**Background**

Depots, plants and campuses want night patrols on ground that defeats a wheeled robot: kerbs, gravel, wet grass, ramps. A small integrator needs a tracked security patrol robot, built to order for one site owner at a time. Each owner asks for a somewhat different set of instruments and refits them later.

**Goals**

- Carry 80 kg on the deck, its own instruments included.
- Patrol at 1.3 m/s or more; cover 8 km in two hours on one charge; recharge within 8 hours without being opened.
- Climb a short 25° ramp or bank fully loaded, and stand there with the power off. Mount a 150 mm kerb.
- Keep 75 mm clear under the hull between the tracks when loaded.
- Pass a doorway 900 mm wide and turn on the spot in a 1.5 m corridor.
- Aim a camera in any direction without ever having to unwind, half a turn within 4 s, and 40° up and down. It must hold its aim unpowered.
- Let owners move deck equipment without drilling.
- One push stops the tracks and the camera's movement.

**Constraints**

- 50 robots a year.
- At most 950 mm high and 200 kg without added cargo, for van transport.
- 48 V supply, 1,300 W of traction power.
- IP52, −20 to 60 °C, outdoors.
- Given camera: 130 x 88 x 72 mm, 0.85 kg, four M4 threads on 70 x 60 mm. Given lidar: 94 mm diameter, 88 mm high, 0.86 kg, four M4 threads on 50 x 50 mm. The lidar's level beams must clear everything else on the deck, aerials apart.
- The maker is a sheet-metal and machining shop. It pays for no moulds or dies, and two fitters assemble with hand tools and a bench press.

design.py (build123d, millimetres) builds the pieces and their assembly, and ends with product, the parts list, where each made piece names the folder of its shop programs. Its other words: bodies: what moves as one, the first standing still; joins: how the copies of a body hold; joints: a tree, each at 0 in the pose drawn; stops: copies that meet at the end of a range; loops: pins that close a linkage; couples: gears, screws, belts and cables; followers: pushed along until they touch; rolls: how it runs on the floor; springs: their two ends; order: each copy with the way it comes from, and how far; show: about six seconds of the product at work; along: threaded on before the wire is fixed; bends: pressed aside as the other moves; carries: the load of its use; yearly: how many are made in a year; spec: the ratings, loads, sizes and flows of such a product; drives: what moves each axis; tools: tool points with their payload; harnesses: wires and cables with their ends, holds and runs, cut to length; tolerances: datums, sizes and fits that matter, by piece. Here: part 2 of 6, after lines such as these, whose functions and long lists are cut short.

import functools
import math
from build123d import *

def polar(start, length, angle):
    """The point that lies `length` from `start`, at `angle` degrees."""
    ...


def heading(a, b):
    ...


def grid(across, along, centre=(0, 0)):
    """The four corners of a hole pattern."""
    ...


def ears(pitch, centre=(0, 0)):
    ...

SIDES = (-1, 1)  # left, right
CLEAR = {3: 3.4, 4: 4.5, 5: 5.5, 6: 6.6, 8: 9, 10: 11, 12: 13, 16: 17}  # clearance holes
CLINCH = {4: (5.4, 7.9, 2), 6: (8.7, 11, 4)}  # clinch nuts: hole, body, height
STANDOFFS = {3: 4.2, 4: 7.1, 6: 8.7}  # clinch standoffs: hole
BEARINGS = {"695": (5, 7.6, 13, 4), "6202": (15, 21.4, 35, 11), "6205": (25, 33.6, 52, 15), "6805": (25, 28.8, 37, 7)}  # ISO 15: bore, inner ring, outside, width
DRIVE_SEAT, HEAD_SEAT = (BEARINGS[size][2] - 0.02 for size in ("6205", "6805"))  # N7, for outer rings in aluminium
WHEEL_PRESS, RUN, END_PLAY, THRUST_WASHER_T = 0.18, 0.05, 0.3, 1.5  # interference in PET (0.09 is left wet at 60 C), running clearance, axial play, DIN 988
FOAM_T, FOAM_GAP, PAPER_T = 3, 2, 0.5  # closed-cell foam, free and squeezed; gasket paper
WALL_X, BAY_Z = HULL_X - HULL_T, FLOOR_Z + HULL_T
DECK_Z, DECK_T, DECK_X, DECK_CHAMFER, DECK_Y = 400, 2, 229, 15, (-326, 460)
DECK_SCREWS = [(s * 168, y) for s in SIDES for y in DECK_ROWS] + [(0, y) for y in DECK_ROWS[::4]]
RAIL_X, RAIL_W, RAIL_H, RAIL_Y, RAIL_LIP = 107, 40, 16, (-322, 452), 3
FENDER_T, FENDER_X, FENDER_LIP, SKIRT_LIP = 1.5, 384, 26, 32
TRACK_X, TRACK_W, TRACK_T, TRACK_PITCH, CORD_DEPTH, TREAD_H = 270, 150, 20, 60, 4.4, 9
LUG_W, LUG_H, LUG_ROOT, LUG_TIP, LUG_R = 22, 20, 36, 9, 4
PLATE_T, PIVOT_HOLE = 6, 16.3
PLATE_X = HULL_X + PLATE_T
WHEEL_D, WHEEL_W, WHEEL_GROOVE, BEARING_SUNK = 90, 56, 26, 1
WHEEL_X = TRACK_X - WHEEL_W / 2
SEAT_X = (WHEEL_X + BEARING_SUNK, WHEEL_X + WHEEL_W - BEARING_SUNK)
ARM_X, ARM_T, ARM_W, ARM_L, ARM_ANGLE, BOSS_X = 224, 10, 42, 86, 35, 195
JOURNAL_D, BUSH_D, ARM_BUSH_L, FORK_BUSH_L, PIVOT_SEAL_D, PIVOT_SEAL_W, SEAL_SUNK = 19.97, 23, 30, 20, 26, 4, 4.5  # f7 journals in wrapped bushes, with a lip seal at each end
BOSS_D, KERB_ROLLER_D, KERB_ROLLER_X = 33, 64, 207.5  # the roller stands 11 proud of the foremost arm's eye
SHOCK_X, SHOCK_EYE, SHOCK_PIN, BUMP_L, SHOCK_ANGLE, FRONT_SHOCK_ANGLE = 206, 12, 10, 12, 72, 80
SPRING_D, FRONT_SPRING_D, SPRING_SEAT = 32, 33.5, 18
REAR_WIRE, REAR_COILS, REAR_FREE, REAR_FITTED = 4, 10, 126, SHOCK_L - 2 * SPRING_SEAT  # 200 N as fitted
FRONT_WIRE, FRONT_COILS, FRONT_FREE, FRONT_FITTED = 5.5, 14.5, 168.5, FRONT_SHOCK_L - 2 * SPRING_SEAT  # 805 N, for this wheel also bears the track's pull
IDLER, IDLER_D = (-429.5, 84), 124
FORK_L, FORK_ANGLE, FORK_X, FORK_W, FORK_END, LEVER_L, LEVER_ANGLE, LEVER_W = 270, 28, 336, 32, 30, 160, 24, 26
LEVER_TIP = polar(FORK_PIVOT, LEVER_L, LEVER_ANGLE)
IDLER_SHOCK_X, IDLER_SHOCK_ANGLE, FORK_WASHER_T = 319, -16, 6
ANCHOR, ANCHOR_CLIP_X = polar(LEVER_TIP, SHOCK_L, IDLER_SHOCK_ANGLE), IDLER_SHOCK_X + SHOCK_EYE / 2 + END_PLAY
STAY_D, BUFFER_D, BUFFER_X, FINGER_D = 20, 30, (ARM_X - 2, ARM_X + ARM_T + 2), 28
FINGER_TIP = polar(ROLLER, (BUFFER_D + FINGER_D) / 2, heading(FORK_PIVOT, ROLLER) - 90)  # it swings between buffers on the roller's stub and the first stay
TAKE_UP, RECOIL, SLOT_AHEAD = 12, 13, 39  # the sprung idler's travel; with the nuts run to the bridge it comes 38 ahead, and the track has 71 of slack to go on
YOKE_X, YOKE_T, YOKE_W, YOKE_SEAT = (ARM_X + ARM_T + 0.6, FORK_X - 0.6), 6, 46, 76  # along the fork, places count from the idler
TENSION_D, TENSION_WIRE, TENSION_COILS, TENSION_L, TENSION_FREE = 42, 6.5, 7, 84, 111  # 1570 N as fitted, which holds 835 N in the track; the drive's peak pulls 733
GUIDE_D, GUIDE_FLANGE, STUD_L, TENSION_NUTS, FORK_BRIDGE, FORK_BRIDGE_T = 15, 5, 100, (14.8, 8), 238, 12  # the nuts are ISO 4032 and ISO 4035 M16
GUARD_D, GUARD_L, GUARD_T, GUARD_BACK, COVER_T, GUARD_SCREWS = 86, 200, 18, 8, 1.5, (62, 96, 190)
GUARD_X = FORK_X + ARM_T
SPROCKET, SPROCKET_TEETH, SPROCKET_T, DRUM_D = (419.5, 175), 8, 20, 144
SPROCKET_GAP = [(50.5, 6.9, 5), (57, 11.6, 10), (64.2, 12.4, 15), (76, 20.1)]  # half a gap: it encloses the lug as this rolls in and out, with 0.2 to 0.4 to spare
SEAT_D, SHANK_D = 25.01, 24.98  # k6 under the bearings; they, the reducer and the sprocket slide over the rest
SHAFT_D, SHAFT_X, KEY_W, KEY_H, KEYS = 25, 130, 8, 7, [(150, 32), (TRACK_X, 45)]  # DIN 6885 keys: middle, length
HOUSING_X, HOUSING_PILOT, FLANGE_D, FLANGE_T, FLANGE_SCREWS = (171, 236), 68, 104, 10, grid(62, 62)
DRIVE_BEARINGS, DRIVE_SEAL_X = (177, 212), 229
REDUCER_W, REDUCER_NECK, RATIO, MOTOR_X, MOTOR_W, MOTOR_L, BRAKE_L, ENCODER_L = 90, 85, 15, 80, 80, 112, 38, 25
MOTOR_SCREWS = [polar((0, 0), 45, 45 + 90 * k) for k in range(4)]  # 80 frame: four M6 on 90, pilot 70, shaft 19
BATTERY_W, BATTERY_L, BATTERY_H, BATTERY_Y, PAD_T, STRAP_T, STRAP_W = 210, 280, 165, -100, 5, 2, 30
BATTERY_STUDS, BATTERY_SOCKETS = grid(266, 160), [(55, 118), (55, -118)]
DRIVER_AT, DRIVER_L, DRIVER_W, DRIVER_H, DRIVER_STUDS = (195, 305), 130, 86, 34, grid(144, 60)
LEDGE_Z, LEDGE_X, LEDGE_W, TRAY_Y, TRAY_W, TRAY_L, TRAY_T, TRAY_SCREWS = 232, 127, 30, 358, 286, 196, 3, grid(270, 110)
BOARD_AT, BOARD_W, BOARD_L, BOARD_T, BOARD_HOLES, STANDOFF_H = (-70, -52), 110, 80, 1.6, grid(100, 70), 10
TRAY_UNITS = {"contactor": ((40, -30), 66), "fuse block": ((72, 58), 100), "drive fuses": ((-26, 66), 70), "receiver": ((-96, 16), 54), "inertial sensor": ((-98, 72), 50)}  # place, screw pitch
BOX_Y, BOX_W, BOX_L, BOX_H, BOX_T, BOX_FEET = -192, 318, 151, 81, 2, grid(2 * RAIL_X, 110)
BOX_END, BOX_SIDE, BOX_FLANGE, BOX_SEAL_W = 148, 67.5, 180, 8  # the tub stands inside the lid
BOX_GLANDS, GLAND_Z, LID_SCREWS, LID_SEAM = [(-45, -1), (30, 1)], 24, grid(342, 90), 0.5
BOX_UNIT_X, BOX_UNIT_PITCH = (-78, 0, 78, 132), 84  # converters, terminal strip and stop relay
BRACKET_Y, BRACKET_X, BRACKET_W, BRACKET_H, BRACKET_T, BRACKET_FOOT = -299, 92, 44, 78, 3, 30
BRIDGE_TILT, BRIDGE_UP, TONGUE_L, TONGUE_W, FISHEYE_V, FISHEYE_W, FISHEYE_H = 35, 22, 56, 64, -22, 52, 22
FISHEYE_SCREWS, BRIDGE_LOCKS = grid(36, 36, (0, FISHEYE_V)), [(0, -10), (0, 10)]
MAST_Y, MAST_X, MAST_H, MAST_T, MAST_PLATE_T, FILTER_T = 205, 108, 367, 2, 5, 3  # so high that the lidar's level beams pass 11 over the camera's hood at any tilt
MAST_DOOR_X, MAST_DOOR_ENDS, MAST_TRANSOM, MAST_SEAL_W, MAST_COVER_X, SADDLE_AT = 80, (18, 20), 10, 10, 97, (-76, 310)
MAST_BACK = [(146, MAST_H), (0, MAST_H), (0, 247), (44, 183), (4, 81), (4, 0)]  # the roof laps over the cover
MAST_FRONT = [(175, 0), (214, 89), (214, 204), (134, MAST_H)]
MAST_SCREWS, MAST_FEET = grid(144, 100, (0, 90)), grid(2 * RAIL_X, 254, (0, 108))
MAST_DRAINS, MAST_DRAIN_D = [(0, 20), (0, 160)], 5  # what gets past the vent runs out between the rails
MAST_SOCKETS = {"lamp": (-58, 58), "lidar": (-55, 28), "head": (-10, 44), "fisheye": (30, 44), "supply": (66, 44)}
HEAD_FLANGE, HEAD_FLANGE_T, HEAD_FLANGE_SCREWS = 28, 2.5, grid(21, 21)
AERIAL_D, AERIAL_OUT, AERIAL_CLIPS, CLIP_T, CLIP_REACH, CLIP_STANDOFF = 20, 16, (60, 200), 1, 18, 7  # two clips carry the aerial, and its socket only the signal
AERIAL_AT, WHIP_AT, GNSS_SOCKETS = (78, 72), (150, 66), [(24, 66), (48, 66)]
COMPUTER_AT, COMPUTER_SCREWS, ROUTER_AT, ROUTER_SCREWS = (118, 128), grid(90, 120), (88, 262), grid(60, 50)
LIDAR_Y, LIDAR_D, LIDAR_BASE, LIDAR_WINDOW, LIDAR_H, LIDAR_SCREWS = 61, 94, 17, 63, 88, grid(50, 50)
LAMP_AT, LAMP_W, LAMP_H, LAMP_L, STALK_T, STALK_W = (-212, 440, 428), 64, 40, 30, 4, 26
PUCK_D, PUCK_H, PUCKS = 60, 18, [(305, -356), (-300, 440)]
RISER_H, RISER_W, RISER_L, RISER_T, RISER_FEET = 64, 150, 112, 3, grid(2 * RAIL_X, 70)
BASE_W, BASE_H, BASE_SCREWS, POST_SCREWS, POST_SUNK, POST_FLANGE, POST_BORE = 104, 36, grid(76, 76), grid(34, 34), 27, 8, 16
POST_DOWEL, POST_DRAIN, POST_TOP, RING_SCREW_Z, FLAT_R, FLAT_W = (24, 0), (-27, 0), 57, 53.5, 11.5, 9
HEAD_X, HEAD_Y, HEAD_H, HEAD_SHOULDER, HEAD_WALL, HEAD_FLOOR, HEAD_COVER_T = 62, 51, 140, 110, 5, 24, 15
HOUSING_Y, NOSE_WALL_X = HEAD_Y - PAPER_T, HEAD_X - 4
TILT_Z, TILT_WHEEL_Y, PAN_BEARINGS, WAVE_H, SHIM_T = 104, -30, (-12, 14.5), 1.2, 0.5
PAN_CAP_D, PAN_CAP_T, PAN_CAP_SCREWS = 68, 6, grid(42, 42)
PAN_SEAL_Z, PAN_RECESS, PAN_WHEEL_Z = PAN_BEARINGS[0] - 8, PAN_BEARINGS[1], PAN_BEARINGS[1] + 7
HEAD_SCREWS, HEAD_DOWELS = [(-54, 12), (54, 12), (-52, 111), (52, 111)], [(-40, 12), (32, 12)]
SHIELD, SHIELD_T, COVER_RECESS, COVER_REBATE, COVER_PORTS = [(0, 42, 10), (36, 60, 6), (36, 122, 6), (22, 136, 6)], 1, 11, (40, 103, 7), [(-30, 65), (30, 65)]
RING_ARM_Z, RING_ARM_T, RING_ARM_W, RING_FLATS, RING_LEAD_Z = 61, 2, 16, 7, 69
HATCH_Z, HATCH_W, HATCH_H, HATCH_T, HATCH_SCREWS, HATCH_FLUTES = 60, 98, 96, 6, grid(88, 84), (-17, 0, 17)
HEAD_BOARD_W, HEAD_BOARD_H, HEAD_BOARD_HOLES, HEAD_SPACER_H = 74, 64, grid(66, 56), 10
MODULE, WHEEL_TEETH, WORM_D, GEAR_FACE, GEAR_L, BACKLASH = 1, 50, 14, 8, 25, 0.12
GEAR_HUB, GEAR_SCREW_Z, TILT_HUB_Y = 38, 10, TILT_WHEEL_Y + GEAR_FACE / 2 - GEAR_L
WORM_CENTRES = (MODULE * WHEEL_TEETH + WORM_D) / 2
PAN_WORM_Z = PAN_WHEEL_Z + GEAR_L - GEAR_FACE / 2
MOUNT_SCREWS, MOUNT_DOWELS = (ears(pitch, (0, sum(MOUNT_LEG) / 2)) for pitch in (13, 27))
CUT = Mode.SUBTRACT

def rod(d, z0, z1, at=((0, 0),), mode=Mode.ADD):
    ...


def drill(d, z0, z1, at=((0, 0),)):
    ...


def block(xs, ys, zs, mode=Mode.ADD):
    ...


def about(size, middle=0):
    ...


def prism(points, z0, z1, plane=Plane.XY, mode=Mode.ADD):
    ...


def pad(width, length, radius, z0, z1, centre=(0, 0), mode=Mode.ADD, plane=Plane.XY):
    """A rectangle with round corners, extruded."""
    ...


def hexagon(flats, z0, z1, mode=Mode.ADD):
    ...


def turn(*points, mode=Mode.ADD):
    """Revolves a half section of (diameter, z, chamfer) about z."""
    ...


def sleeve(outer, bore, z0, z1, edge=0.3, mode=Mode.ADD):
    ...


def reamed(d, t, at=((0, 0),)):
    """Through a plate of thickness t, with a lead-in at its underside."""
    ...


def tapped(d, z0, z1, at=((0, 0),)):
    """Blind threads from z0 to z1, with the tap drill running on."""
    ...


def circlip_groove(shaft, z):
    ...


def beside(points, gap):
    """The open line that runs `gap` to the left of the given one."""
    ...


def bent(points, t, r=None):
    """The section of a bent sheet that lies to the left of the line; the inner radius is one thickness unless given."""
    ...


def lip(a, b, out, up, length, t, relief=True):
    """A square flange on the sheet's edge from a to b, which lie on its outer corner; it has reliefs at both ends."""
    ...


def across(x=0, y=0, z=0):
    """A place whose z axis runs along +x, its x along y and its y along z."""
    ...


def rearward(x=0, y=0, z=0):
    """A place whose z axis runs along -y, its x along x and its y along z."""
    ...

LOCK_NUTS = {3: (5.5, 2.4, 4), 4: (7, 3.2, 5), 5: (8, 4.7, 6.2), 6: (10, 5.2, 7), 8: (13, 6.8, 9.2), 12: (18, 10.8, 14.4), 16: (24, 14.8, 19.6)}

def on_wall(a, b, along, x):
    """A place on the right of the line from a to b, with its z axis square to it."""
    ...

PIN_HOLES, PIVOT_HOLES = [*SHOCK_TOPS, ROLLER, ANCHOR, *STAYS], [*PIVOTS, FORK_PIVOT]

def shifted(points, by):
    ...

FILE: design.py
def make_side_plate():
    with BuildPart() as plate:
        prism([(-308, 94, 15), (385, 94, 20), (473, 134, 30), (473, 230, 40), (385, 230, 30), (355, 256, 20), (317, 256, 20), (287, 230, 30),
               (140, 230, 30), (110, 256, 20), (-30, 256, 40), (-90, 297, 20), (-124, 297, 20), (-278, 218, 15), (-308, 135, 20)], 0, PLATE_T)
        drill(HOUSING_PILOT + 0.4, 0, PLATE_T, [SPROCKET])
        drill(CLEAR[8], 0, PLATE_T, shifted(FLANGE_SCREWS, SPROCKET))
        drill(12.3, 0, PLATE_T, PIN_HOLES)
        drill(PIVOT_HOLE, 0, PLATE_T, PIVOT_HOLES)
    return plate.part


def pin_root(thread, flats, shoulder, washers=0):
    """The threaded end that passes side plate and hull, and the hexagon that seats on the plate."""
    end, seat = WALL_X - washers - LOCK_NUTS[thread][2] - 2.6, PLATE_X + washers
    turn((0, end), (thread, end, 1.2), (thread, seat), (0, seat))
    hexagon(flats, seat, shoulder)


def clip_groove(z):
    sleeve(SHOCK_PIN + 1, 8, z - 0.05, z + 1.05, 0, CUT)  # DIN 6799


PIVOT_WASHER_X, FORK_THRUST_X = (x + ARM_T + THRUST_WASHER_T for x in (ARM_X, FORK_X))
PIVOT_CLIP_X, FORK_CLIP_X = (x + THRUST_WASHER_T + END_PLAY for x in (PIVOT_WASHER_X, FORK_THRUST_X))
WHEEL_CLIP_X = SEAT_X[1] + END_PLAY
UPPER_CLIP_X, LOWER_CLIP_X, LEVER_CLIP_X = SHOCK_X + SHOCK_EYE / 2 + END_PLAY, *(x - SHOCK_EYE / 2 - END_PLAY - 1 for x in (SHOCK_X, IDLER_SHOCK_X))


def journal(d, z0, z1):
    """A plain seat with a lead-in at its end z1."""
    turn((0, z0), (d, z0), (d, z1, 0.5), (0, z1))


def make_arm_pivot(stock=0):
    with BuildPart() as pivot:
        pin_root(16, 32, BOSS_X - THRUST_WASHER_T)
        journal(JOURNAL_D + 2 * stock, BOSS_X - THRUST_WASHER_T, PIVOT_CLIP_X + 3)
        circlip_groove(20, PIVOT_CLIP_X)
    return pivot.part


def make_shock_pin():
    with BuildPart() as pin:
        pin_root(12, 19, SHOCK_X - SHOCK_EYE / 2)
        journal(SHOCK_PIN - RUN, SHOCK_X - SHOCK_EYE / 2, UPPER_CLIP_X + 3.5)
        clip_groove(UPPER_CLIP_X)
    return pin.part


def make_roller_stub():
    with BuildPart() as stub:
        pin_root(12, 24, BUFFER_X[0])
        journal(STAY_D, BUFFER_X[0], SEAT_X[0])
        journal(15, SEAT_X[0], WHEEL_CLIP_X + 3)
        circlip_groove(15, WHEEL_CLIP_X)
    return stub.part


def make_fork_pivot(stock=0):
    with BuildPart() as pivot:
        pin_root(16, 32, ARM_X - THRUST_WASHER_T, FORK_WASHER_T)
        journal(JOURNAL_D + 2 * stock, ARM_X - THRUST_WASHER_T, FORK_CLIP_X + 4)
        circlip_groove(20, FORK_CLIP_X)
    return pivot.part


def make_fork_washer():
    with BuildPart() as washer:
        sleeve(68, PIVOT_HOLE, 0, FORK_WASHER_T, 0)
    return washer.part


def make_shock_anchor():
    with BuildPart() as anchor:
        pin_root(12, 24, IDLER_SHOCK_X - SHOCK_EYE / 2)
        journal(SHOCK_PIN - RUN, IDLER_SHOCK_X - SHOCK_EYE / 2, ANCHOR_CLIP_X + 3.5)
        clip_groove(ANCHOR_CLIP_X)
    return anchor.part


def make_skirt_stay():
    with BuildPart() as stay:
        pin_root(12, 24, BUFFER_X[0])
        journal(STAY_D, BUFFER_X[0], FENDER_X)
        tapped(6, FENDER_X, FENDER_X - 12)
    return stay.part


def link(a, b, ra, rb):
    """Two round ends and the tangents between them."""
    way, lean = heading(a, b), math.degrees(math.acos((ra - rb) / math.dist(a, b)))
    with BuildSketch() as sketch:
        with BuildLine():
            CenterArc(a, ra, way + lean, 360 - 2 * lean)
            CenterArc(b, rb, way - lean, 2 * lean)
            for s in SIDES:
                Line(polar(a, ra, way + s * lean), polar(b, rb, way + s * lean))
        make_face()
    return sketch.sketch


def make_road_arm():
    with BuildPart() as arm:
        extrude(link((0, 0), (ARM_L, 0), ARM_W / 2, ARM_W / 2), ARM_T)
        reamed(20, ARM_T)
        drill(30.2, 0, ARM_T, [(ARM_L, 0)])
    return arm.part


def sealed_bore(z0, z1):
    """From z1 back to z0: the seat of the bushes, between those of two seals."""
    near, far = z0 + SEAL_SUNK, z1 - SEAL_SUNK
    return [(PIVOT_SEAL_D, z1, 0.4), (PIVOT_SEAL_D, far), (BUSH_D, far, 0.5), (BUSH_D, near, 0.5), (PIVOT_SEAL_D, near), (PIVOT_SEAL_D, z0, 0.4)]


def make_arm_boss():
    with BuildPart() as boss:
        turn((BOSS_D, BOSS_X, 0.5), (BOSS_D, ARM_X), (30, ARM_X), (30, ARM_X + ARM_T, 0.5), *sealed_bore(BOSS_X, ARM_X + ARM_T))
    return boss.part


def make_kerb_roller():
    """Turns on the foremost arm's boss, and keeps the track off the arm's eye when a step presses it in. Its bore is chamfered for the boss's weld."""
    bore, inner, outer = BOSS_D + 0.3, BOSS_X + END_PLAY, ARM_X - END_PLAY
    with BuildPart() as roller:
        turn((bore, inner, 0.3), (42, inner, 0.5), (42, KERB_ROLLER_X), (KERB_ROLLER_D, KERB_ROLLER_X, 1.5), (KERB_ROLLER_D, outer, 1.5), (bore, outer, 3.2))
    return roller.part


def make_road_axle():
    with BuildPart() as axle:
        journal(SHOCK_PIN - RUN, SHOCK_X + SHOCK_EYE / 2 + END_PLAY, LOWER_CLIP_X - 2.5)
        journal(25, ARM_X, SHOCK_X + SHOCK_EYE / 2 + END_PLAY)
        journal(20 - RUN, ARM_X, SEAT_X[0])
        journal(15, SEAT_X[0], WHEEL_CLIP_X + 3)
        clip_groove(LOWER_CLIP_X)
        circlip_groove(15, WHEEL_CLIP_X)
    return axle.part


def twin_wheel(d):
    """Two discs that straddle the track's lugs, with a seat for a 6202 bearing in each face."""
    (near, far), waist, seat = about(WHEEL_GROOVE, WHEEL_W / 2), d - 2 * LUG_H - 4, BEARING_SUNK + 11
    bore = BEARINGS["6202"][2] - WHEEL_PRESS
    with BuildPart() as wheel:
        turn((bore, 0, 1), (d, 0, 2), (d, near), (waist, near), (waist, far), (d, far), (d, WHEEL_W, 2), (bore, WHEEL_W, 1),
             (bore, WHEEL_W - seat), (31, WHEEL_W - seat), (31, seat), (bore, seat))
    return wheel.part


def make_road_wheel():
    return twin_wheel(WHEEL_D)


def make_idler_wheel():
    return twin_wheel(IDLER_D)


def fork_blade():
    """From the slot for the idler's axle, at the origin, to the hub."""
    half = [(FORK_L, FORK_W / 2), (95, FORK_W / 2), (50, 20), (-FORK_END, 20, 10)]
    prism(half + [(p[0], -p[1], *p[2:]) for p in half[::-1]], 0, ARM_T)
    rod(52, 0, ARM_T, [(FORK_L, 0)])
    pad(SLOT_AHEAD + TAKE_UP + 15, 15.3, 7, 0, ARM_T, ((SLOT_AHEAD - TAKE_UP) / 2, 0), CUT)


def on_fork(point):
    return polar((0, 0), math.dist(IDLER, point), heading(IDLER, point) - FORK_ANGLE)


def make_inner_fork_arm():
    with BuildPart() as arm:
        fork_blade()
        extrude(link((FORK_L, 0), on_fork(FINGER_TIP), 22, FINGER_D / 2), ARM_T)
        drill(34.3, 0, ARM_T, [(FORK_L, 0)])
    return arm.part


def make_outer_fork_arm():
    tip = on_fork(LEVER_TIP)
    with BuildPart() as arm:
        fork_blade()
        extrude(link((FORK_L, 0), tip, LEVER_W / 2, LEVER_W / 2), ARM_T)
        drill(34.3, 0, ARM_T, [(FORK_L, 0)])
        drill(12, 0, ARM_T, [tip])
        drill(5, 0, ARM_T, [(x, 0) for x in GUARD_SCREWS])
    return arm.part


def make_fork_hub():
    with BuildPart() as hub:
        turn((34, ARM_X, 0.5), (34, ARM_X + ARM_T), (38, ARM_X + ARM_T), (38, FORK_X), (34, FORK_X), (34, FORK_X + ARM_T, 0.5), *sealed_bore(ARM_X, FORK_X + ARM_T))
    return hub.part


def make_lever_pin():
    with BuildPart() as pin:
        journal(SHOCK_PIN - RUN, ANCHOR_CLIP_X, LEVER_CLIP_X - 2.5)
        journal(16, FORK_X, ANCHOR_CLIP_X)
        journal(12 - RUN, FORK_X, FORK_X + ARM_T)
        clip_groove(LEVER_CLIP_X)
    return pin.part


def make_fork_bridge():
    """Across the fork, x from the track's middle; the tension stud stands in it."""
    with BuildPart() as bridge:
        block((ARM_X + ARM_T - TRACK_X, FORK_X - TRACK_X), about(FORK_W), (0, FORK_BRIDGE_T))
        drill(16, 0, FORK_BRIDGE_T)
    return bridge.part


def make_idler_yoke():
    """Slides between the fork's arms, keeps the axle square, and takes the tension spring in line with the track."""
    inner, outer = YOKE_X
    with BuildPart() as yoke:
        prism(bent([(-15, inner), (YOKE_SEAT, inner), (YOKE_SEAT, outer), (-15, outer)], YOKE_T, 10), *about(YOKE_W), Plane.XZ)
        fillet(yoke.edges().filter_by(Axis.Z).group_by(Axis.X)[0], 12)
        drill(15.2, inner, outer)
        with Locations(across(z=TRACK_X)):
            drill(GUIDE_D + 0.3, 0, YOKE_SEAT)
    return yoke.part


GUIDE_CLIP_Z = TENSION_L + YOKE_T + TAKE_UP
GUIDE_BORE_D, GUIDE_BORE_Z = 16.25, STUD_L - FORK_BRIDGE_T - sum(TENSION_NUTS) - GUIDE_FLANGE + 3


def make_spring_guide():
    """Slides on the tension stud, against its nuts. Its shoulder ends the recoil, and its circlip keeps yoke and spring on it, so that the idler follows the nuts."""
    stem, shoulder, tip = TENSION_D - 2 * TENSION_WIRE - 1, TENSION_L - RECOIL, GUIDE_CLIP_Z + 3
    with BuildPart() as guide:
        turn((GUIDE_BORE_D, -GUIDE_FLANGE, 0.5), (TENSION_D, -GUIDE_FLANGE, 0.5), (TENSION_D, 0, 0.3), (stem, 0), (stem, shoulder, 1), (GUIDE_D, shoulder), (GUIDE_D, tip, 0.5),
             (0, tip), (0, GUIDE_BORE_Z), (GUIDE_BORE_D, GUIDE_BORE_Z))
        circlip_groove(GUIDE_D, GUIDE_CLIP_Z)
    return guide.part


AXLE_CLIPS = (ARM_X - 1.5, GUARD_X + 0.5)


def make_idler_axle():
    with BuildPart() as axle:
        turn((0, ARM_X - 5), (15, ARM_X - 5, 1), (15, GUARD_X + 5, 1), (0, GUARD_X + 5))
        for x in AXLE_CLIPS:
            circlip_groove(15, x)
    return axle.part


def make_inner_idler_spacer():
    with BuildPart() as spacer:
        sleeve(21, 15.2, SEAT_X[0] - 2, SEAT_X[0], 0)
    return spacer.part


def make_outer_idler_spacer():
    with BuildPart() as spacer:
        sleeve(21, 15.2, SEAT_X[1], YOKE_X[1] - YOKE_T - 0.4)
    return spacer.part


def guard_outline(less):
    return link((-GUARD_BACK, 0), (GUARD_L - GUARD_BACK, 0), GUARD_D / 2 - less, GUARD_D / 2 - less)


def make_idler_guard():
    with BuildPart() as guard:
        extrude(guard_outline(0), GUARD_T)
        pad(SLOT_AHEAD + TAKE_UP + 28, 34, 10, 0, GUARD_T, ((SLOT_AHEAD - TAKE_UP) / 2, 0), CUT)  # room for the axle's end
        drill(8.2, 0, GUARD_T, [(x, 0) for x in GUARD_SCREWS])
    return guard.part


def make_idler_cover():
    with BuildPart() as cover:
        extrude(guard_outline(1), COVER_T)
        drill(CLEAR[5], 0, COVER_T, [(x, 0) for x in GUARD_SCREWS])
    return cover.part


def shock_mouth(length, bumped):
    """Along a damper, z runs from the rod's eye to the body's."""
    return SPRING_SEAT + BUMP_L + length - bumped


def shock_eye(z):
    with Locations(across(z=z)):
        rod(17, *about(SHOCK_EYE))
        drill(SHOCK_PIN, *about(SHOCK_EYE))


def make_shock_body(length, opened, bumped):
    seat, mouth = length - SPRING_SEAT, shock_mouth(length, bumped)
    with BuildPart() as body:
        turn((8.1, mouth), (20, mouth, 0.5), (20, seat), (SPRING_D, seat), (SPRING_D, seat + 4, 1), (11, seat + 4),
             (11, length - 6), (0, length - 6), (0, seat), (17, seat), (17, mouth + 10), (8.1, mouth + 10))
        shock_eye(length)
    return body.part


def make_shock_rod(length, opened, bumped):
    piston = shock_mouth(length, bumped) + 10 + opened - length
    with BuildPart() as piston_rod:
        turn((0, 6), (11, 6), (11, SPRING_SEAT - 3), (8, SPRING_SEAT - 3), (8, piston), (16.9, piston), (16.9, piston + 8), (0, piston + 8))
        shock_eye(0)
    return piston_rod.part


def make_spring_retainer():
    with BuildPart() as retainer:
        turn((11.1, SPRING_SEAT - 4), (SPRING_D, SPRING_SEAT - 4, 1), (SPRING_D, SPRING_SEAT), (8.2, SPRING_SEAT), (8.2, SPRING_SEAT - 3), (11.1, SPRING_SEAT - 3))
        block(about(8.2), (0, SPRING_D), (0, SPRING_SEAT), CUT)
    return retainer.part


def coil_spring(wire, d, length):
    with BuildPart() as spring:
        sleeve(d, d - 2 * wire, 0, length, 0)  # the room that the coils take
    return spring.part


def make_rear_spring():
    return coil_spring(REAR_WIRE, SPRING_D, REAR_FITTED)


def make_front_spring():
    return coil_spring(FRONT_WIRE, FRONT_SPRING_D, FRONT_FITTED)


def make_tension_spring():
    return coil_spring(TENSION_WIRE, TENSION_D, TENSION_L)


# ---------------------------------------------------------------- Track drives

FLANGE_X, KEYWAY_TOP = PLATE_X + PAPER_T, SHAFT_D / 2 + 3.3
KEY_SEATS = [Plane((SHAFT_D / 2 - 4, 0, middle), (0, 0, 1), (1, 0, 0)) for middle, _ in KEYS]


def keyed_bore(z0, z1):
    drill(SHAFT_D, z0, z1)
    block((0, KEYWAY_TOP), about(KEY_W), (z0, z1), CUT)  # DIN 6885


def make_bearing_housing():
    (inner, outer), shoulder = HOUSING_X, DRIVE_BEARINGS[1] + 15
    with BuildPart() as housing:
        turn((DRIVE_SEAT, inner, 0.8), (HOUSING_PILOT - RUN, inner, 1), (HOUSING_PILOT - RUN, FLANGE_X), (FLANGE_D, FLANGE_X, 0.5), (FLANGE_D, FLANGE_X + FLANGE_T, 0.5),
             (64, FLANGE_X + FLANGE_T), (64, outer, 1), (47, outer, 0.6), (47, shoulder), (DRIVE_SEAT, shoulder))
        sleeve(55, 50, DRIVE_BEARINGS[0] - 2.3, DRIVE_BEARINGS[0] - 0.15, 0, CUT)  # DIN 472
        drill(CLEAR[8], FLANGE_X, FLANGE_X + FLANGE_T, FLANGE_SCREWS)
    return housing.part


def make_flange_gasket():
    with BuildPart() as gasket:
        sleeve(FLANGE_D, HOUSING_PILOT + 0.5, 0, PAPER_T, 0)
        drill(CLEAR[8], 0, PAPER_T, FLANGE_SCREWS)
    return gasket.part


SHAFT_STEPS = [SHAFT_X, *[x + side for x in DRIVE_BEARINGS for side in (0, 15)], WHEEL_X + WHEEL_W - 1]


def make_drive_shaft(stock=0):
    (start, near, collar, far, outer, end), seat_d, shank = SHAFT_STEPS, SEAT_D + 2 * stock, SEAT_D + 2 * stock if stock else SHANK_D
    with BuildPart() as shaft:
        turn((0, start), *[(shank, z, 1 + (shank - SHANK_D) / 2) for z in (start, end)], (0, end))
        rod(seat_d, near, outer)
        rod(31, collar, far)
        for seat, (_, length) in zip(KEY_SEATS, KEYS):
            with BuildSketch(seat):
                SlotOverall(length, KEY_W)
            extrude(amount=KEY_H, mode=CUT)
        drill(10, end - 20, end)
        drill(8.5, end - 26, end)
    return shaft.part


def make_seal_sleeve():
    with BuildPart() as ring:
        sleeve(30, SHAFT_D + RUN, DRIVE_BEARINGS[1] + 15, WHEEL_X, 0.5)
    return ring.part


def make_sprocket():
    tip, gap = DRUM_D / 2 - 0.2, [(p[0], -p[1], *p[2:]) for p in SPROCKET_GAP] + SPROCKET_GAP[::-1]
    with BuildPart() as sprocket:
        rod(2 * tip, 0, SPROCKET_T)
        for k in range(SPROCKET_TEETH):
            prism(gap, 0, SPROCKET_T, Plane.XY.rotated((0, 0, k * 360 / SPROCKET_TEETH)), CUT)
        fillet([edge for edge in sprocket.edges().filter_by(Axis.Z) if math.hypot(edge.center().X, edge.center().Y) > tip - 0.01], 2.5)
        keyed_bore(0, SPROCKET_T)
    return sprocket.part


def make_sprocket_drum():
    hub, rim = (WHEEL_W - SPROCKET_T) / 2, (WHEEL_W - WHEEL_GROOVE) / 2
    with BuildPart() as drum:
        turn((SHAFT_D, 0, 0.5), (DRUM_D, 0, 2), (DRUM_D, rim, 1), (70, rim), (70, hub), (SHAFT_D, hub, 0.5))
        keyed_bore(0, hub)
    return drum.part


def make_reducer_case():
    """About the output axis; the motor lies along -x."""
    with BuildPart() as case:
        pad(REDUCER_W, REDUCER_W, 8, *about(REDUCER_W, MOTOR_X))
        rod(REDUCER_W - 2, MOTOR_X, WALL_X - 18)
        pad(REDUCER_W, REDUCER_W, 8, WALL_X - 18, WALL_X)
        pad(MOTOR_W, MOTOR_W, 6, -REDUCER_NECK, -REDUCER_W / 2, (0, MOTOR_X), plane=Plane.YZ)
        drill(HOUSING_PILOT, HOUSING_X[0] - 1, WALL_X)
        drill(45.1, MOTOR_X, WALL_X)
        block(about(64.2), about(64.2), about(64.2, MOTOR_X), CUT)
        drill(8, WALL_X - 18, WALL_X, FLANGE_SCREWS)
        with Locations(across(z=MOTOR_X)):
            drill(70, -REDUCER_NECK, 4 - REDUCER_NECK)
            drill(36.1, -REDUCER_NECK, 0)
            drill(6, -REDUCER_NECK, 14 - REDUCER_NECK, MOTOR_SCREWS)
    return case.part


def make_reducer_output():
    with BuildPart() as output:
        turn((0, MOTOR_X + 15.2), (30, MOTOR_X + 15.2), (56, MOTOR_X + 28.2), (56, MOTOR_X + 32), (45, MOTOR_X + 32), (45, HOUSING_X[0] - 2), (0, HOUSING_X[0] - 2))
        keyed_bore(SHAFT_X - 2, HOUSING_X[0])
    return output.part


def make_reducer_input():
    with BuildPart() as pinion:  # from the motor's face
        turn((0, 6), (36, 6), (36, REDUCER_NECK - 32), (56, REDUCER_NECK - 32), (56, REDUCER_NECK - 28.2), (30, REDUCER_NECK - 15.2), (0, REDUCER_NECK - 15.2))
        drill(19, 6, 38)
        block((0, 12.3), about(6), (6, 38), CUT)  # DIN 6885
    return pinion.part


def motor_section(z0, z1):
    """The 80 frame, with its corners cleared for the flange screws."""
    pad(MOTOR_W, MOTOR_W, 6, z0, z1)
    for x, y in grid(MOTOR_W, MOTOR_W):
        pad(30, 30, 6, z0, z1, (x, y), CUT)


def make_motor_stator():
    with BuildPart() as stator:
        motor_section(-MOTOR_L, -8)
        pad(MOTOR_W, MOTOR_W, 6, -8, 0)
        rod(70 - RUN, 0, 3)
        drill(CLEAR[6], -8, 0, MOTOR_SCREWS)
        drill(45, 14 - MOTOR_L, -20)
        drill(19.1, -MOTOR_L, 3)
        block(about(24), (MOTOR_W / 2, MOTOR_W / 2 + 10), about(20, 16 - MOTOR_L))  # lead outlet
    return stator.part


def make_motor_rotor():
    with BuildPart() as rotor:
        journal(19, -MOTOR_L - BRAKE_L, 35)
        rod(44, 14.1 - MOTOR_L, -20.1)
        block((0, 12), about(6), (8, 33))  # its key
    return rotor.part


def make_motor_brake():
    with BuildPart() as brake:
        motor_section(-MOTOR_L - BRAKE_L, -MOTOR_L)
        drill(19.2, -MOTOR_L - BRAKE_L, -MOTOR_L)
    return brake.part


def make_motor_encoder():
    face = -MOTOR_L - BRAKE_L
    with BuildPart() as encoder:
        turn((0, face - ENCODER_L), (66, face - ENCODER_L, 3), (66, face), (22, face), (22, face - 1), (0, face - 1))
    return encoder.part


# ---------------------------------------------------------------- Battery and electrics in the hull


def make_battery():
    with BuildPart() as battery:
        pad(BATTERY_W, BATTERY_L, 8, 0, BATTERY_H)
        fillet(battery.edges().filter_by(Plane.XY), 4)
        for at in BATTERY_SOCKETS:  # discharge and charge
            pad(42, 22, 3, BATTERY_H, BATTERY_H + 8, at)
        prism(bent([(-50, BATTERY_H), (-50, BATTERY_H + 22), (50, BATTERY_H + 22), (50, BATTERY_H)], 6), -50, -30, Plane.YZ)  # handle
    return battery.part


def make_battery_tray():
    end, side = BATTERY_L / 2 + STRAP_T + 1.5, BATTERY_STUDS[-1][0] + 12
    with BuildPart() as tray:
        prism(bent([(-end, 30), (-end, 0), (end, 0), (end, 30)], STRAP_T), -side, side, Plane.YZ)
        drill(7, 0, STRAP_T, BATTERY_STUDS)
    return tray.part


def make_battery_pad():
    with BuildPart() as mat:
        pad(BATTERY_W, BATTERY_L - 6, 8, 0, PAD_T)
    return mat.part


def make_battery_strap():
    stud, side, top = BATTERY_STUDS[-1][0], BATTERY_W / 2 + 1.5, PAD_T + BATTERY_H + FOAM_GAP
    with BuildPart() as strap:
        prism(bent([(-stud - 12, 0), (-side, 0), (-side, top), (side, top), (side, 0), (stud + 12, 0)], STRAP_T), *about(STRAP_W), Plane.XZ)
        drill(7.5, 0, STRAP_T, [(-stud, 0), (stud, 0)])
    return strap.part


def make_strap_pad():
    with BuildPart() as mat:
        pad(BATTERY_W - 10, STRAP_W - 1, 2, -FOAM_T, 0)
    return mat.part


def make_servo_driver():
    with BuildPart() as driver:
        pad(DRIVER_L + 26, DRIVER_W, 4, 0, 3)
        pad(DRIVER_L, DRIVER_W, 3, 3, DRIVER_H)
        drill(CLEAR[4], 0, 3, DRIVER_STUDS)
    return driver.part


UNIT_SCREWS = [p for at, pitch in TRAY_UNITS.values() for p in ears(pitch, at)]

def make_electrical_tray():
    with BuildPart() as tray:
        pad(TRAY_W, TRAY_L, 8, -TRAY_T, 0)
        drill(6.5, -TRAY_T, 0, TRAY_SCREWS)
        drill(CLINCH[4][0], -TRAY_T, 0, UNIT_SCREWS)
        drill(STANDOFFS[3], -TRAY_T, 0, shifted(BOARD_HOLES, BOARD_AT))
    return tray.part


def make_flanged_unit(pitch, width, height):
    """A potted or cased unit on a foot with two screw ears."""
    with BuildPart() as unit:
        pad(pitch + 10, width, 4, 0, 3)
        pad(pitch - 12, width, 3, 3, height)
        drill(CLEAR[4], 0, 3, ears(pitch))
    return unit.part


def make_contactor():
    pitch = TRAY_UNITS["contactor"][1]
    with BuildPart() as contactor:
        pad(pitch + 12, 24, 6, 0, 3)
        turn((0, 0), (52, 0), (52, 56, 2), (0, 56))
        rod(5, 56, 66, ears(26))
        block(about(2), about(40), (56, 66))
        drill(CLEAR[4], 0, 3, ears(pitch))
    return contactor.part


def make_fuse_block(name, width):
    pitch = TRAY_UNITS[name][1]
    with BuildPart() as fuses:
        add(make_flanged_unit(pitch, width, 26))
        for x in (-18, 0, 18):
            block(about(8, x), about(20, width / 2 - 14), (26, 40))  # blade fuses, on the side of the hatch
    return fuses.part


def make_controller_board():
    with BuildPart() as board:
        pad(BOARD_W, BOARD_L, 3, 0, BOARD_T)
        drill(3.2, 0, BOARD_T, BOARD_HOLES)
    return board.part


# ---------------------------------------------------------------- Equipment box

BOX_WALL = BOX_H - BOX_T - FOAM_GAP
BOX_UNIT_SCREWS = [(x, y) for x in BOX_UNIT_X for y in about(BOX_UNIT_PITCH)]


def make_equipment_box():
    with BuildPart() as box:
        pad(2 * BOX_FLANGE, 2 * BOX_SIDE, 10, 0, BOX_T)
        for s in SIDES:
            lip((-BOX_END - 3, s * BOX_SIDE, 0), (BOX_END + 3, s * BOX_SIDE, 0), (0, s, 0), (0, 0, 1), BOX_WALL, BOX_T)  # the reliefs lie outside the end walls
        drill(CLEAR[6], 0, BOX_T, BOX_FEET)
        drill(CLINCH[4][0], 0, BOX_T, BOX_UNIT_SCREWS + LID_SCREWS)
        with Locations(*[rearward(x, s * BOX_SIDE, GLAND_Z) for x, s in BOX_GLANDS]):
            drill(16.2, -4, 4)
    return box.part


def make_box_end():
    side = BOX_SIDE - BOX_T
    with BuildPart() as wall:
        prism([(-side, BOX_T, BOX_T), (side, BOX_T, BOX_T), (side, BOX_WALL), (-side, BOX_WALL)], 0, BOX_T)
    return wall.part


def make_box_gasket():
    length, width = 2 * BOX_END - BOX_T, 2 * BOX_SIDE - BOX_T
    with BuildPart() as gasket:
        pad(length + BOX_SEAL_W, width + BOX_SEAL_W, 2, -FOAM_T, 0)
        pad(length - BOX_SEAL_W, width - BOX_SEAL_W, 2, -FOAM_T, 0, mode=CUT)
    return gasket.part


def make_box_lid():
    """A hood over the tub; screwing its feet down squeezes the gasket by a third."""
    half, end = [(BOX_FLANGE, 2 * BOX_T), (BOX_W / 2, 2 * BOX_T), (BOX_W / 2, BOX_H)], BOX_W / 2 - BOX_T
    with BuildPart() as lid:
        prism(bent(half + [(-x, z) for x, z in half[::-1]], BOX_T), *about(BOX_L), Plane.XZ)
        feet = lid.edges().filter_by(Axis.Z).group_by(Axis.X)
        fillet(feet[0] + feet[-1], 10)
        for x, s in BOX_GLANDS:
            y = s * BOX_L / 2
            lip((5 - end, y, BOX_H), (end - 5, y, BOX_H), (0, s, 0), (0, 0, -1), BOX_H - 3, BOX_T)
            block((LID_SEAM - end, end - LID_SEAM), (y, y - s * BOX_T), (3, BOX_H - 5))
            pad(26, 2 * GLAND_Z + 26, 12, *about(10, -y), (x, 0), CUT, Plane.XZ)
        drill(5, 0, 2 * BOX_T, LID_SCREWS)
    return lid.part


# ---------------------------------------------------------------- Red bracket and fisheye camera


def make_bracket_upright():
    """Its outer face lies at x = 0, and its foot points outward."""
    with BuildPart() as upright:
        prism(bent([(0, BRACKET_H), (0, BRACKET_T), (BRACKET_FOOT, BRACKET_T)][::-1], BRACKET_T), *about(BRACKET_W), Plane.XZ)
        with Locations(across(z=BRACKET_H)):
            rod(BRACKET_W, -BRACKET_T, 0)
            drill(CLEAR[6], -BRACKET_T, 0)
            drill(CLEAR[3], -BRACKET_T, 0, BRIDGE_LOCKS)
        fillet(upright.edges().filter_by(Axis.Z).group_by(Axis.X)[-1], 6)
        drill(CLEAR[6], 0, BRACKET_T, [(RAIL_X - BRACKET_X, y) for y in about(22)])
    return upright.part


def make_bracket_bridge():
    """About its pivot."""
    end, edge = BRACKET_X - BRACKET_T, -BRACKET_W / 2
    with BuildPart() as bridge:
        prism(bent([(end, 0), (end, BRIDGE_UP), (-end, BRIDGE_UP), (-end, 0)], BRACKET_T), *about(BRACKET_W), Plane.XZ)
        half = [(TONGUE_W / 2 - 4, -TONGUE_L, 10), (TONGUE_W / 2 + 18, edge, 24), (end - 4 * BRACKET_T, edge), (end - 4 * BRACKET_T, 0)]
        prism(half + [(-p[0], *p[1:]) for p in half[::-1]], BRIDGE_UP - BRACKET_T, BRIDGE_UP)
        for s in SIDES:
            prism([(edge, 0), (edge, -14, 12), (-edge, -14, 12), (-edge, 0)], *sorted((s * end, s * (end - BRACKET_T))), Plane.YZ)
        with Locations(across() * Rot(Z=-BRIDGE_TILT)):
            drill(CLINCH[6][0], -end, end)
            drill(3, -end, end, BRIDGE_LOCKS)
        drill(CLEAR[3], 0, BRIDGE_UP, FISHEYE_SCREWS)
    return bridge.part


def make_fisheye_body():
    with BuildPart() as body:
        pad(FISHEYE_W, FISHEYE_W, 4, 0, FISHEYE_H)
        with PolarLocations(0, 4):
            for y in range(-18, 19, 6):
                block((FISHEYE_W / 2 - 3, FISHEYE_W), about(3, y), (9, FISHEYE_H), CUT)  # cooling fins
        drill(3, 0, 9, shifted(FISHEYE_SCREWS, (0, -FISHEYE_V)))
        with Locations(rearward(0, FISHEYE_W / 2, 11)):
            rod(11, -16, 4)
    return body.part


def make_fisheye_bezel():
    with BuildPart() as bezel:
        sleeve(45, 38, FISHEYE_H, FISHEYE_H + 9, 1)
    return bezel.part


def make_fisheye_dome():
    with BuildPart() as dome:
        rod(38, FISHEYE_H, FISHEYE_H + 26)
        fillet(dome.edges().sort_by(Axis.Z)[-1], 18)
    return dome.part


# ---------------------------------------------------------------- Mast: its origin lies on its plate, under the rear wall

MAST_WALL = MAST_X - MAST_T
MAST_FACETS = list(zip(MAST_FRONT, MAST_FRONT[1:]))
COVER_SCREWS = [on_wall(*MAST_FACETS[k], along, s * MAST_COVER_X) for k, along in ((0, 20), (1, 20), (2, 20), (2, 157)) for s in SIDES]
VENT = on_wall(*MAST_BACK[2:4], math.dist(*MAST_BACK[2:4]) / 2, 0)


def make_mast_back():
    with BuildPart() as back:
        prism(bent(MAST_BACK, MAST_T), -MAST_WALL, MAST_WALL, Plane.YZ)
        with Locations(VENT):
            drill(7, -MAST_T, 0, [(x, 8.5 * row) for row in range(-3, 4) for x in range(-90 + 5 * (row % 2), 91, 10)])
        drill(CLEAR[4], MAST_H - MAST_T, MAST_H, shifted(LIDAR_SCREWS, (0, LIDAR_Y)))
        with Locations(rearward()):
            drill(16.2, -10, 0, list(MAST_SOCKETS.values()))
            drill(CLEAR[3], -10, 0, [SADDLE_AT, *shifted(HEAD_FLANGE_SCREWS, MAST_SOCKETS["head"])])
    return back.part


def make_vent_filter():
    with BuildPart() as mat:
        pad(200, 66, 3, -FILTER_T, 0)
    return mat.part


def mast_side(s):
    corners = [[(*p, 2 * MAST_T) for p in points] for points in (MAST_BACK[1:-1], MAST_FRONT[:-1])]
    prism([*corners[0], MAST_BACK[-1], *corners[1], MAST_FRONT[-1]], *sorted((s * MAST_X, s * MAST_WALL)), Plane.YZ)


def mast_front(foot, head):
    """The line of the mast's front, shortened at both ends."""
    return [polar(MAST_FRONT[0], foot, heading(*MAST_FACETS[0])), *MAST_FRONT[1:-1], polar(MAST_FRONT[-1], -head, heading(*MAST_FACETS[-1]))]


def cut_mast_door(line):
    prism(beside(line, 5) + beside(line, -5)[::-1], -MAST_DOOR_X, MAST_DOOR_X, Plane.YZ, CUT)


def make_mast_frame():
    """The floor, and an unbroken rim for the cover's seal."""
    under_roof = mast_front(0, MAST_T / math.sin(math.radians(heading(*MAST_FACETS[-1]))))
    sill, knee, brow, lintel = mast_front(*MAST_DOOR_ENDS)
    with BuildPart() as frame:
        prism(bent([(MAST_BACK[-1][0] + MAST_T, 0), *under_roof], MAST_T), -MAST_WALL, MAST_WALL, Plane.YZ)
        cut_mast_door([sill, knee, polar(brow, MAST_TRANSOM, heading(brow, knee))])
        cut_mast_door([polar(brow, MAST_TRANSOM, heading(brow, lintel)), lintel])
        drill(CLINCH[6][0], 0, MAST_T, MAST_SCREWS)
        drill(MAST_DRAIN_D, 0, MAST_T, MAST_DRAINS)
        with Locations(*COVER_SCREWS):
            drill(STANDOFFS[4], -MAST_T, 0)
    return frame.part


def make_mast_seal():
    line = mast_front(*(end - MAST_SEAL_W for end in MAST_DOOR_ENDS))
    with BuildPart() as seal:
        prism(bent(line[::-1], FOAM_T, 2 * MAST_T), *about(2 * (MAST_DOOR_X + MAST_SEAL_W)), Plane.YZ)
        cut_mast_door(mast_front(*MAST_DOOR_ENDS))
    return seal.part


CLIP_HOLES = shifted([(CLIP_REACH, up) for up in AERIAL_CLIPS], AERIAL_AT)


def make_left_mast_side():
    with BuildPart() as side:
        mast_side(-1)
        with Locations(across(-MAST_X)):
            drill(6.5, 0, MAST_T, [AERIAL_AT, WHIP_AT, *GNSS_SOCKETS])  # SMA bulkheads
            drill(STANDOFFS[4], 0, MAST_T, CLIP_HOLES)
    return side.part


MAST_UNIT_SCREWS = shifted(COMPUTER_SCREWS, COMPUTER_AT) + shifted(ROUTER_SCREWS, ROUTER_AT)


def make_right_mast_side():
    with BuildPart() as side:
        mast_side(1)
        with Locations(across(MAST_WALL)):
            drill(CLEAR[4], 0, MAST_T, MAST_UNIT_SCREWS)
    return side.part


def make_mast_cover():
    with BuildPart() as cover:
        prism(bent(beside(mast_front(3, 6), -FOAM_GAP)[::-1], MAST_T), -MAST_X, MAST_X, Plane.YZ)
        with Locations(*COVER_SCREWS):
            drill(5, FOAM_GAP, FOAM_GAP + MAST_T)
    return cover.part


def make_mast_plate():
    with BuildPart() as plate:
        pad(2 * MAST_X + 8, 200, 6, -MAST_PLATE_T, 0, (0, 94))
        for s in SIDES:
            pad(36, 278, 10, -MAST_PLATE_T, 0, (s * (RAIL_X - 4), 108))
        drill(CLEAR[6], -MAST_PLATE_T, 0, MAST_FEET)
        drill(7.5, -MAST_PLATE_T, 0, MAST_SCREWS + MAST_DRAINS)
    return plate.part


def make_computer():
    with BuildPart() as computer:
        pad(112, 146, 5, 0, 50)
        for x in range(-48, 49, 8):
            for s in SIDES:
                block(about(4, x), sorted((s * 69, s * 74)), (6, 50), CUT)
        drill(4, 0, 10, COMPUTER_SCREWS)
    return computer.part


def make_router():
    with BuildPart() as router:
        pad(83, 74, 4, 0, 25)
        drill(4, 0, 10, ROUTER_SCREWS)
    return router.part


def make_sensor_socket():
    with BuildPart() as socket:  # M12 to IEC 61076-2-101, with an M16 x 1.5 panel thread
        turn((0, -14), (12, -14), (12, -10), (16, -10), (16, 0), (12, 0), (12, 14, 0.5), (0, 14))
        hexagon(19, 0, 4)
    return socket.part


def make_head_socket():
    with BuildPart() as socket:  # M17 x 1, with a square flange
        turn((0, -14), (15, -14), (15, 0), (17, 0), (17, 14, 0.5), (0, 14))
        pad(HEAD_FLANGE, HEAD_FLANGE, 3, 0, HEAD_FLANGE_T)
        drill(3.2, 0, HEAD_FLANGE_T, HEAD_FLANGE_SCREWS)
    return socket.part


def make_sensor_plug(d, length, thread=12):
    with BuildPart() as plug:
        turn((thread, 5), (d, 5, 0.6), (d, 18, 0.6), (d - 3, 18), (d - 3, 20), (d - 1, 20), (d - 1, length - 10), (9, length), (0, length), (0, 14), (thread, 14))
    return plug.part


def make_angled_plug():
    with BuildPart() as plug:  # its cable leaves along -x
        turn((12, 5), (16, 5, 0.6), (16, 18, 0.6), (14, 18), (14, 32, 3), (0, 32), (0, 14), (12, 14))
        with Locations(across(z=25)):
            rod(12, -22, 0)
    return plug.part


def make_aerial_socket():
    with BuildPart() as socket:  # SMA bulkhead, 1/4-36
        rod(6.35, -12, 10)
        hexagon(9.5, 0, 2)
    return socket.part


def make_coax_plug():
    with BuildPart() as plug:
        hexagon(8, 4, 11)
        rod(4.5, 11, 19)
        drill(6.35, 4, 10)
    return plug.part


def make_aerial(d, length):
    with BuildPart() as aerial:  # on an elbow; it stands along y
        turn((6.35, 4), (10, 4), (10, 22, 2), (0, 22), (0, 10), (6.35, 10))
        with Locations(rearward(z=AERIAL_OUT)):
            rod(8, -10, 0)
            rod(d, -length, -8)
        fillet(aerial.edges().sort_by(Axis.Y)[-1], d / 4)
    return aerial.part


def make_aerial_clip():
    """From its screw; the band closes round the aerial."""
    with BuildPart() as clip:
        pad(12, 12, 4, 0, 2 * CLIP_T)
        block((0, CLIP_REACH), about(12), (0, 2 * CLIP_T))
        with Locations(rearward(CLIP_REACH, 0, AERIAL_D / 2 + CLIP_T)):
            rod(AERIAL_D + 2 * CLIP_T, *about(12))
            drill(AERIAL_D, *about(12))
        drill(CLEAR[4], 0, 2 * CLIP_T)
    return clip.part


def make_lidar_base():
    with BuildPart() as base:
        turn((0, 0), (LIDAR_D, 0, 1), (LIDAR_D, LIDAR_BASE), (12, LIDAR_BASE), (12, LIDAR_WINDOW), (0, LIDAR_WINDOW))
        drill(4, 0, 10, LIDAR_SCREWS)
    return base.part


def make_lidar_window():
    with BuildPart() as window:
        sleeve(LIDAR_D - 1, LIDAR_D - 6, LIDAR_BASE, LIDAR_WINDOW, 0)
    return window.part


def make_lidar_cap():
    with BuildPart() as cap:
        rod(LIDAR_D, LIDAR_WINDOW, LIDAR_H)
        fillet(cap.edges().sort_by(Axis.Z)[-1], 4)
        drill(LIDAR_D - 16, LIDAR_H - 0.6, LIDAR_H)
    return cap.part


def make_lidar_rotor():
    with BuildPart() as rotor:
        turn((12.1, LIDAR_BASE + 0.1), (20, LIDAR_BASE + 0.1), (20, LIDAR_BASE + 2), (80, LIDAR_BASE + 2), (80, LIDAR_WINDOW - 2), (20, LIDAR_WINDOW - 2), (20, LIDAR_WINDOW - 0.1), (12.1, LIDAR_WINDOW - 0.1))
        with Locations(across(z=(LIDAR_BASE + LIDAR_WINDOW) / 2)):
            drill(24, 26, 42, ears(28))  # sending and receiving lenses
    return rotor.part


def make_lidar_boot():
    with BuildPart() as boot:
        turn((0, 0), (15, 0), (15, 14), (9, 28), (0, 28))
    return boot.part


def make_lamp():
    with BuildPart() as lamp:  # it shines along +y; fins at the back
        pad(LAMP_W, LAMP_H, 6, *about(LAMP_L), (0, LAMP_H / 2), plane=Plane.XZ)
        for x in range(-24, 25, 8):
            block(about(4, x), (-LAMP_L, 6 - LAMP_L / 2), (4, LAMP_H - 6), CUT)
        pad(LAMP_W - 8, LAMP_H - 8, 4, -LAMP_L / 2, 2 - LAMP_L / 2, (0, LAMP_H / 2), CUT, Plane.XZ)
        drill(6, 0, 12)
    return lamp.part


def make_lamp_lens():
    with BuildPart() as lens:
        pad(LAMP_W - 8, LAMP_H - 8, 4, -LAMP_L / 2, 2 - LAMP_L / 2, (0, LAMP_H / 2), plane=Plane.XZ)
    return lens.part


def make_lamp_stalk():
    """From the deck screw that holds it."""
    reach, high = LAMP_AT[0] - DECK_SCREWS[4][0], LAMP_AT[2] - DECK_Z - STALK_T
    with BuildPart() as stalk:
        prism(bent([(reach - 11, high), (reach / 2, high), (reach / 2, 0), (11, 0)], STALK_T), *about(STALK_W), Plane.XZ)
        drill(CLEAR[6], 0, high + STALK_T, [(0, 0), (reach, 0)])
    return stalk.part


def make_gnss_puck():
    with BuildPart() as puck:
        rod(PUCK_D, 0, PUCK_H)
        fillet(puck.edges().sort_by(Axis.Z)[-1], 8)
        sleeve(PUCK_D + 1, PUCK_D - 1.2, 4, 4.8, 0, CUT)  # the seam between base and radome
        drill(36, 0, 4)
    return puck.part


# ---------------------------------------------------------------- Pan-tilt head


def make_riser():
    foot, side, top = RAIL_X + 14, RISER_W / 2 - RISER_T, RISER_H - RISER_T
    with BuildPart() as riser:
        prism(bent([(-foot, 0), (-side, 0), (-side, top), (side, top), (side, 0), (foot, 0)], RISER_T), *about(RISER_L), Plane.XZ)
        drill(7.5, 0, RISER_T, RISER_FEET)
        drill(CLEAR[6], top, RISER_H, BASE_SCREWS)
        drill(62, top, RISER_H)
    return riser.part


def make_pan_base():
    with BuildPart() as base:
        pad(BASE_W, BASE_W, 12, 0, BASE_H)
        with PolarLocations(0, 4):
            drill(16, 0, BASE_H, [(BASE_W / 2 + 5, y) for y in (-28, 0, 28)])  # flutes
        turn((0, BASE_H - POST_SUNK), (62, BASE_H - POST_SUNK), (62, BASE_H), (0, BASE_H), mode=CUT)
        drill(32, 0, BASE_H)
        drill(CLEAR[4], 0, BASE_H, [*POST_SCREWS, POST_DRAIN])
        drill(5.1, 0, BASE_H, [POST_DOWEL])
        tapped(6, 0, 12, BASE_SCREWS)
    return base.part


POST_FOOT, WAVE_Z = -2 - POST_SUNK, PAN_WHEEL_Z + GEAR_L + SHIM_T
POST_CLIP_Z = WAVE_Z + WAVE_H + SHIM_T


def screw_flat(hub):
    """Clocks the worm wheel whose hub begins here, and takes its set screw."""
    block((-13, -FLAT_R), about(25), about(FLAT_W, hub + GEAR_SCREW_Z), CUT)


def make_pan_post():
    flange, shoulder = POST_FOOT + POST_FLANGE, PAN_BEARINGS[0]
    with BuildPart() as post:
        turn((POST_BORE, POST_FOOT, 1), (62 - RUN, POST_FOOT, 0.6), (62 - RUN, flange, 0.5), (30, flange), (30, shoulder, 0.8), (25, shoulder), (25, POST_TOP, 0.6), (POST_BORE, POST_TOP, 1))
        circlip_groove(25, POST_CLIP_Z)
        screw_flat(PAN_WHEEL_Z)
        drill(4, POST_FOOT, flange, POST_SCREWS)
        drill(CLEAR[4], POST_FOOT, flange, [POST_DRAIN])
        drill(5, POST_FOOT, flange, [POST_DOWEL])
        with Locations(across(z=RING_SCREW_Z)):
            drill(3, -13, 0)
    return post.part


def make_slip_ring_stator():
    with BuildPart() as stator:
        turn((0, POST_TOP - 28), (POST_BORE - 0.1, POST_TOP - 28, 0.5), (POST_BORE - 0.1, POST_TOP), (24, POST_TOP), (24, POST_TOP + 1.5), (9.1, POST_TOP + 1.5), (9.1, POST_TOP - 20), (0, POST_TOP - 20))
    return stator.part


def make_slip_ring_rotor():
    with BuildPart() as rotor:
        journal(9, POST_TOP - 19.9, RING_LEAD_Z + 4)
        for s in SIDES:
            block((s * RING_FLATS / 2, s * 5), about(10), (RING_ARM_Z - 0.5, RING_ARM_Z + RING_ARM_T + 0.5), CUT)
    return rotor.part


def make_slip_ring_arm():
    """From the far cover; its fork turns the slip ring's rotor, so that the leads bear no torque."""
    wall, (x, z) = HEAD_Y + COVER_RECESS, COVER_PORTS[1]
    with BuildPart() as arm:
        pad(2 * x + 12, 16, 3, -wall, RING_ARM_T - wall, (0, z + 3), plane=Plane.XZ)
        lip((-RING_ARM_W / 2, wall, RING_ARM_Z), (RING_ARM_W / 2, wall, RING_ARM_Z), (0, 0, -1), (0, -1, 0), wall + 7, RING_ARM_T)
        jaw = [(RING_FLATS / 2 + 1.6, -7), (RING_FLATS / 2 + 0.1, -5), (RING_FLATS / 2 + 0.1, 5)]
        prism(jaw + [(-u, v) for u, v in jaw[::-1]], RING_ARM_Z, RING_ARM_Z + RING_ARM_T, mode=CUT)
        with Locations(rearward(y=wall)):
            drill(CLEAR[3], 0, RING_ARM_T, COVER_PORTS)
    return arm.part


def head_outline():
    half = [(HEAD_X, 0, 5), (HEAD_X, HEAD_SHOULDER, 10), (HEAD_X - HEAD_H + HEAD_SHOULDER, HEAD_H, 20)]
    return half + [(-x, z, r) for x, z, r in half[::-1]]


WORM_PLANES = [Plane((0, WORM_CENTRES, PAN_WORM_Z), (0, -1, 0), (-1, 0, 0)), Plane((0, TILT_WHEEL_Y, TILT_Z - WORM_CENTRES), (0, 0, 1), (-1, 0, 0))]  # pan, tilt
TAIL_WALL_X, HATCHWAY = HEAD_WALL - HEAD_X, (HEAD_BOARD_W + 4, HEAD_BOARD_H + 4, 5.5)
GEAR_ROOM = [(NOSE_WALL_X, HEAD_FLOOR), (NOSE_WALL_X, 102, 7), (46, 107), (46, 118, 7), (29, HEAD_H - HEAD_WALL, 14),
             (-29, HEAD_H - HEAD_WALL, 14), (-46, 118, 7), (-46, 103), (TAIL_WALL_X, 98, 7), (TAIL_WALL_X, HEAD_FLOOR)]


def make_head_housing():
    with BuildPart() as housing:
        prism(head_outline(), -HOUSING_Y, HOUSING_Y, Plane.XZ)
        prism(GEAR_ROOM, -HOUSING_Y, HOUSING_Y, Plane.XZ, CUT)
        with Locations(rearward()):
            drill(13, -HOUSING_Y, HOUSING_Y, [(TAIL_WALL_X + 4.5, HEAD_FLOOR + 4.5), (NOSE_WALL_X - 6.4, HEAD_FLOOR + 0.5)])  # corner reliefs
            for s in SIDES:
                tapped(4, s * HOUSING_Y, s * (HOUSING_Y - 10), HEAD_SCREWS)
                dowels = [(s * x, z) for x, z in HEAD_DOWELS]
                drill(4, s * HOUSING_Y, s * (HOUSING_Y - 8), dowels)
                drill(3.8, s * HOUSING_Y, s * (HOUSING_Y - 9), dowels)
        drill(PAN_CAP_D, 0, PAN_RECESS)
        drill(HEAD_SEAT, 0, PAN_WHEEL_Z)
        drill(34, PAN_WHEEL_Z, HEAD_FLOOR)
        tapped(3, PAN_RECESS, PAN_RECESS + 7, PAN_CAP_SCREWS)
        pad(*HATCHWAY, -HEAD_X, TAIL_WALL_X + 3, (0, HATCH_Z), CUT, Plane.YZ)
        with Locations(across()):
            tapped(3, -HEAD_X, 7 - HEAD_X, shifted(HATCH_SCREWS, (0, HATCH_Z)))
        with Locations(*WORM_PLANES):
            drill(CLEAR[4], -HEAD_X, -NOSE_WALL_X, MOUNT_SCREWS)
            drill(3, -HEAD_X, -NOSE_WALL_X, MOUNT_DOWELS)
    return housing.part
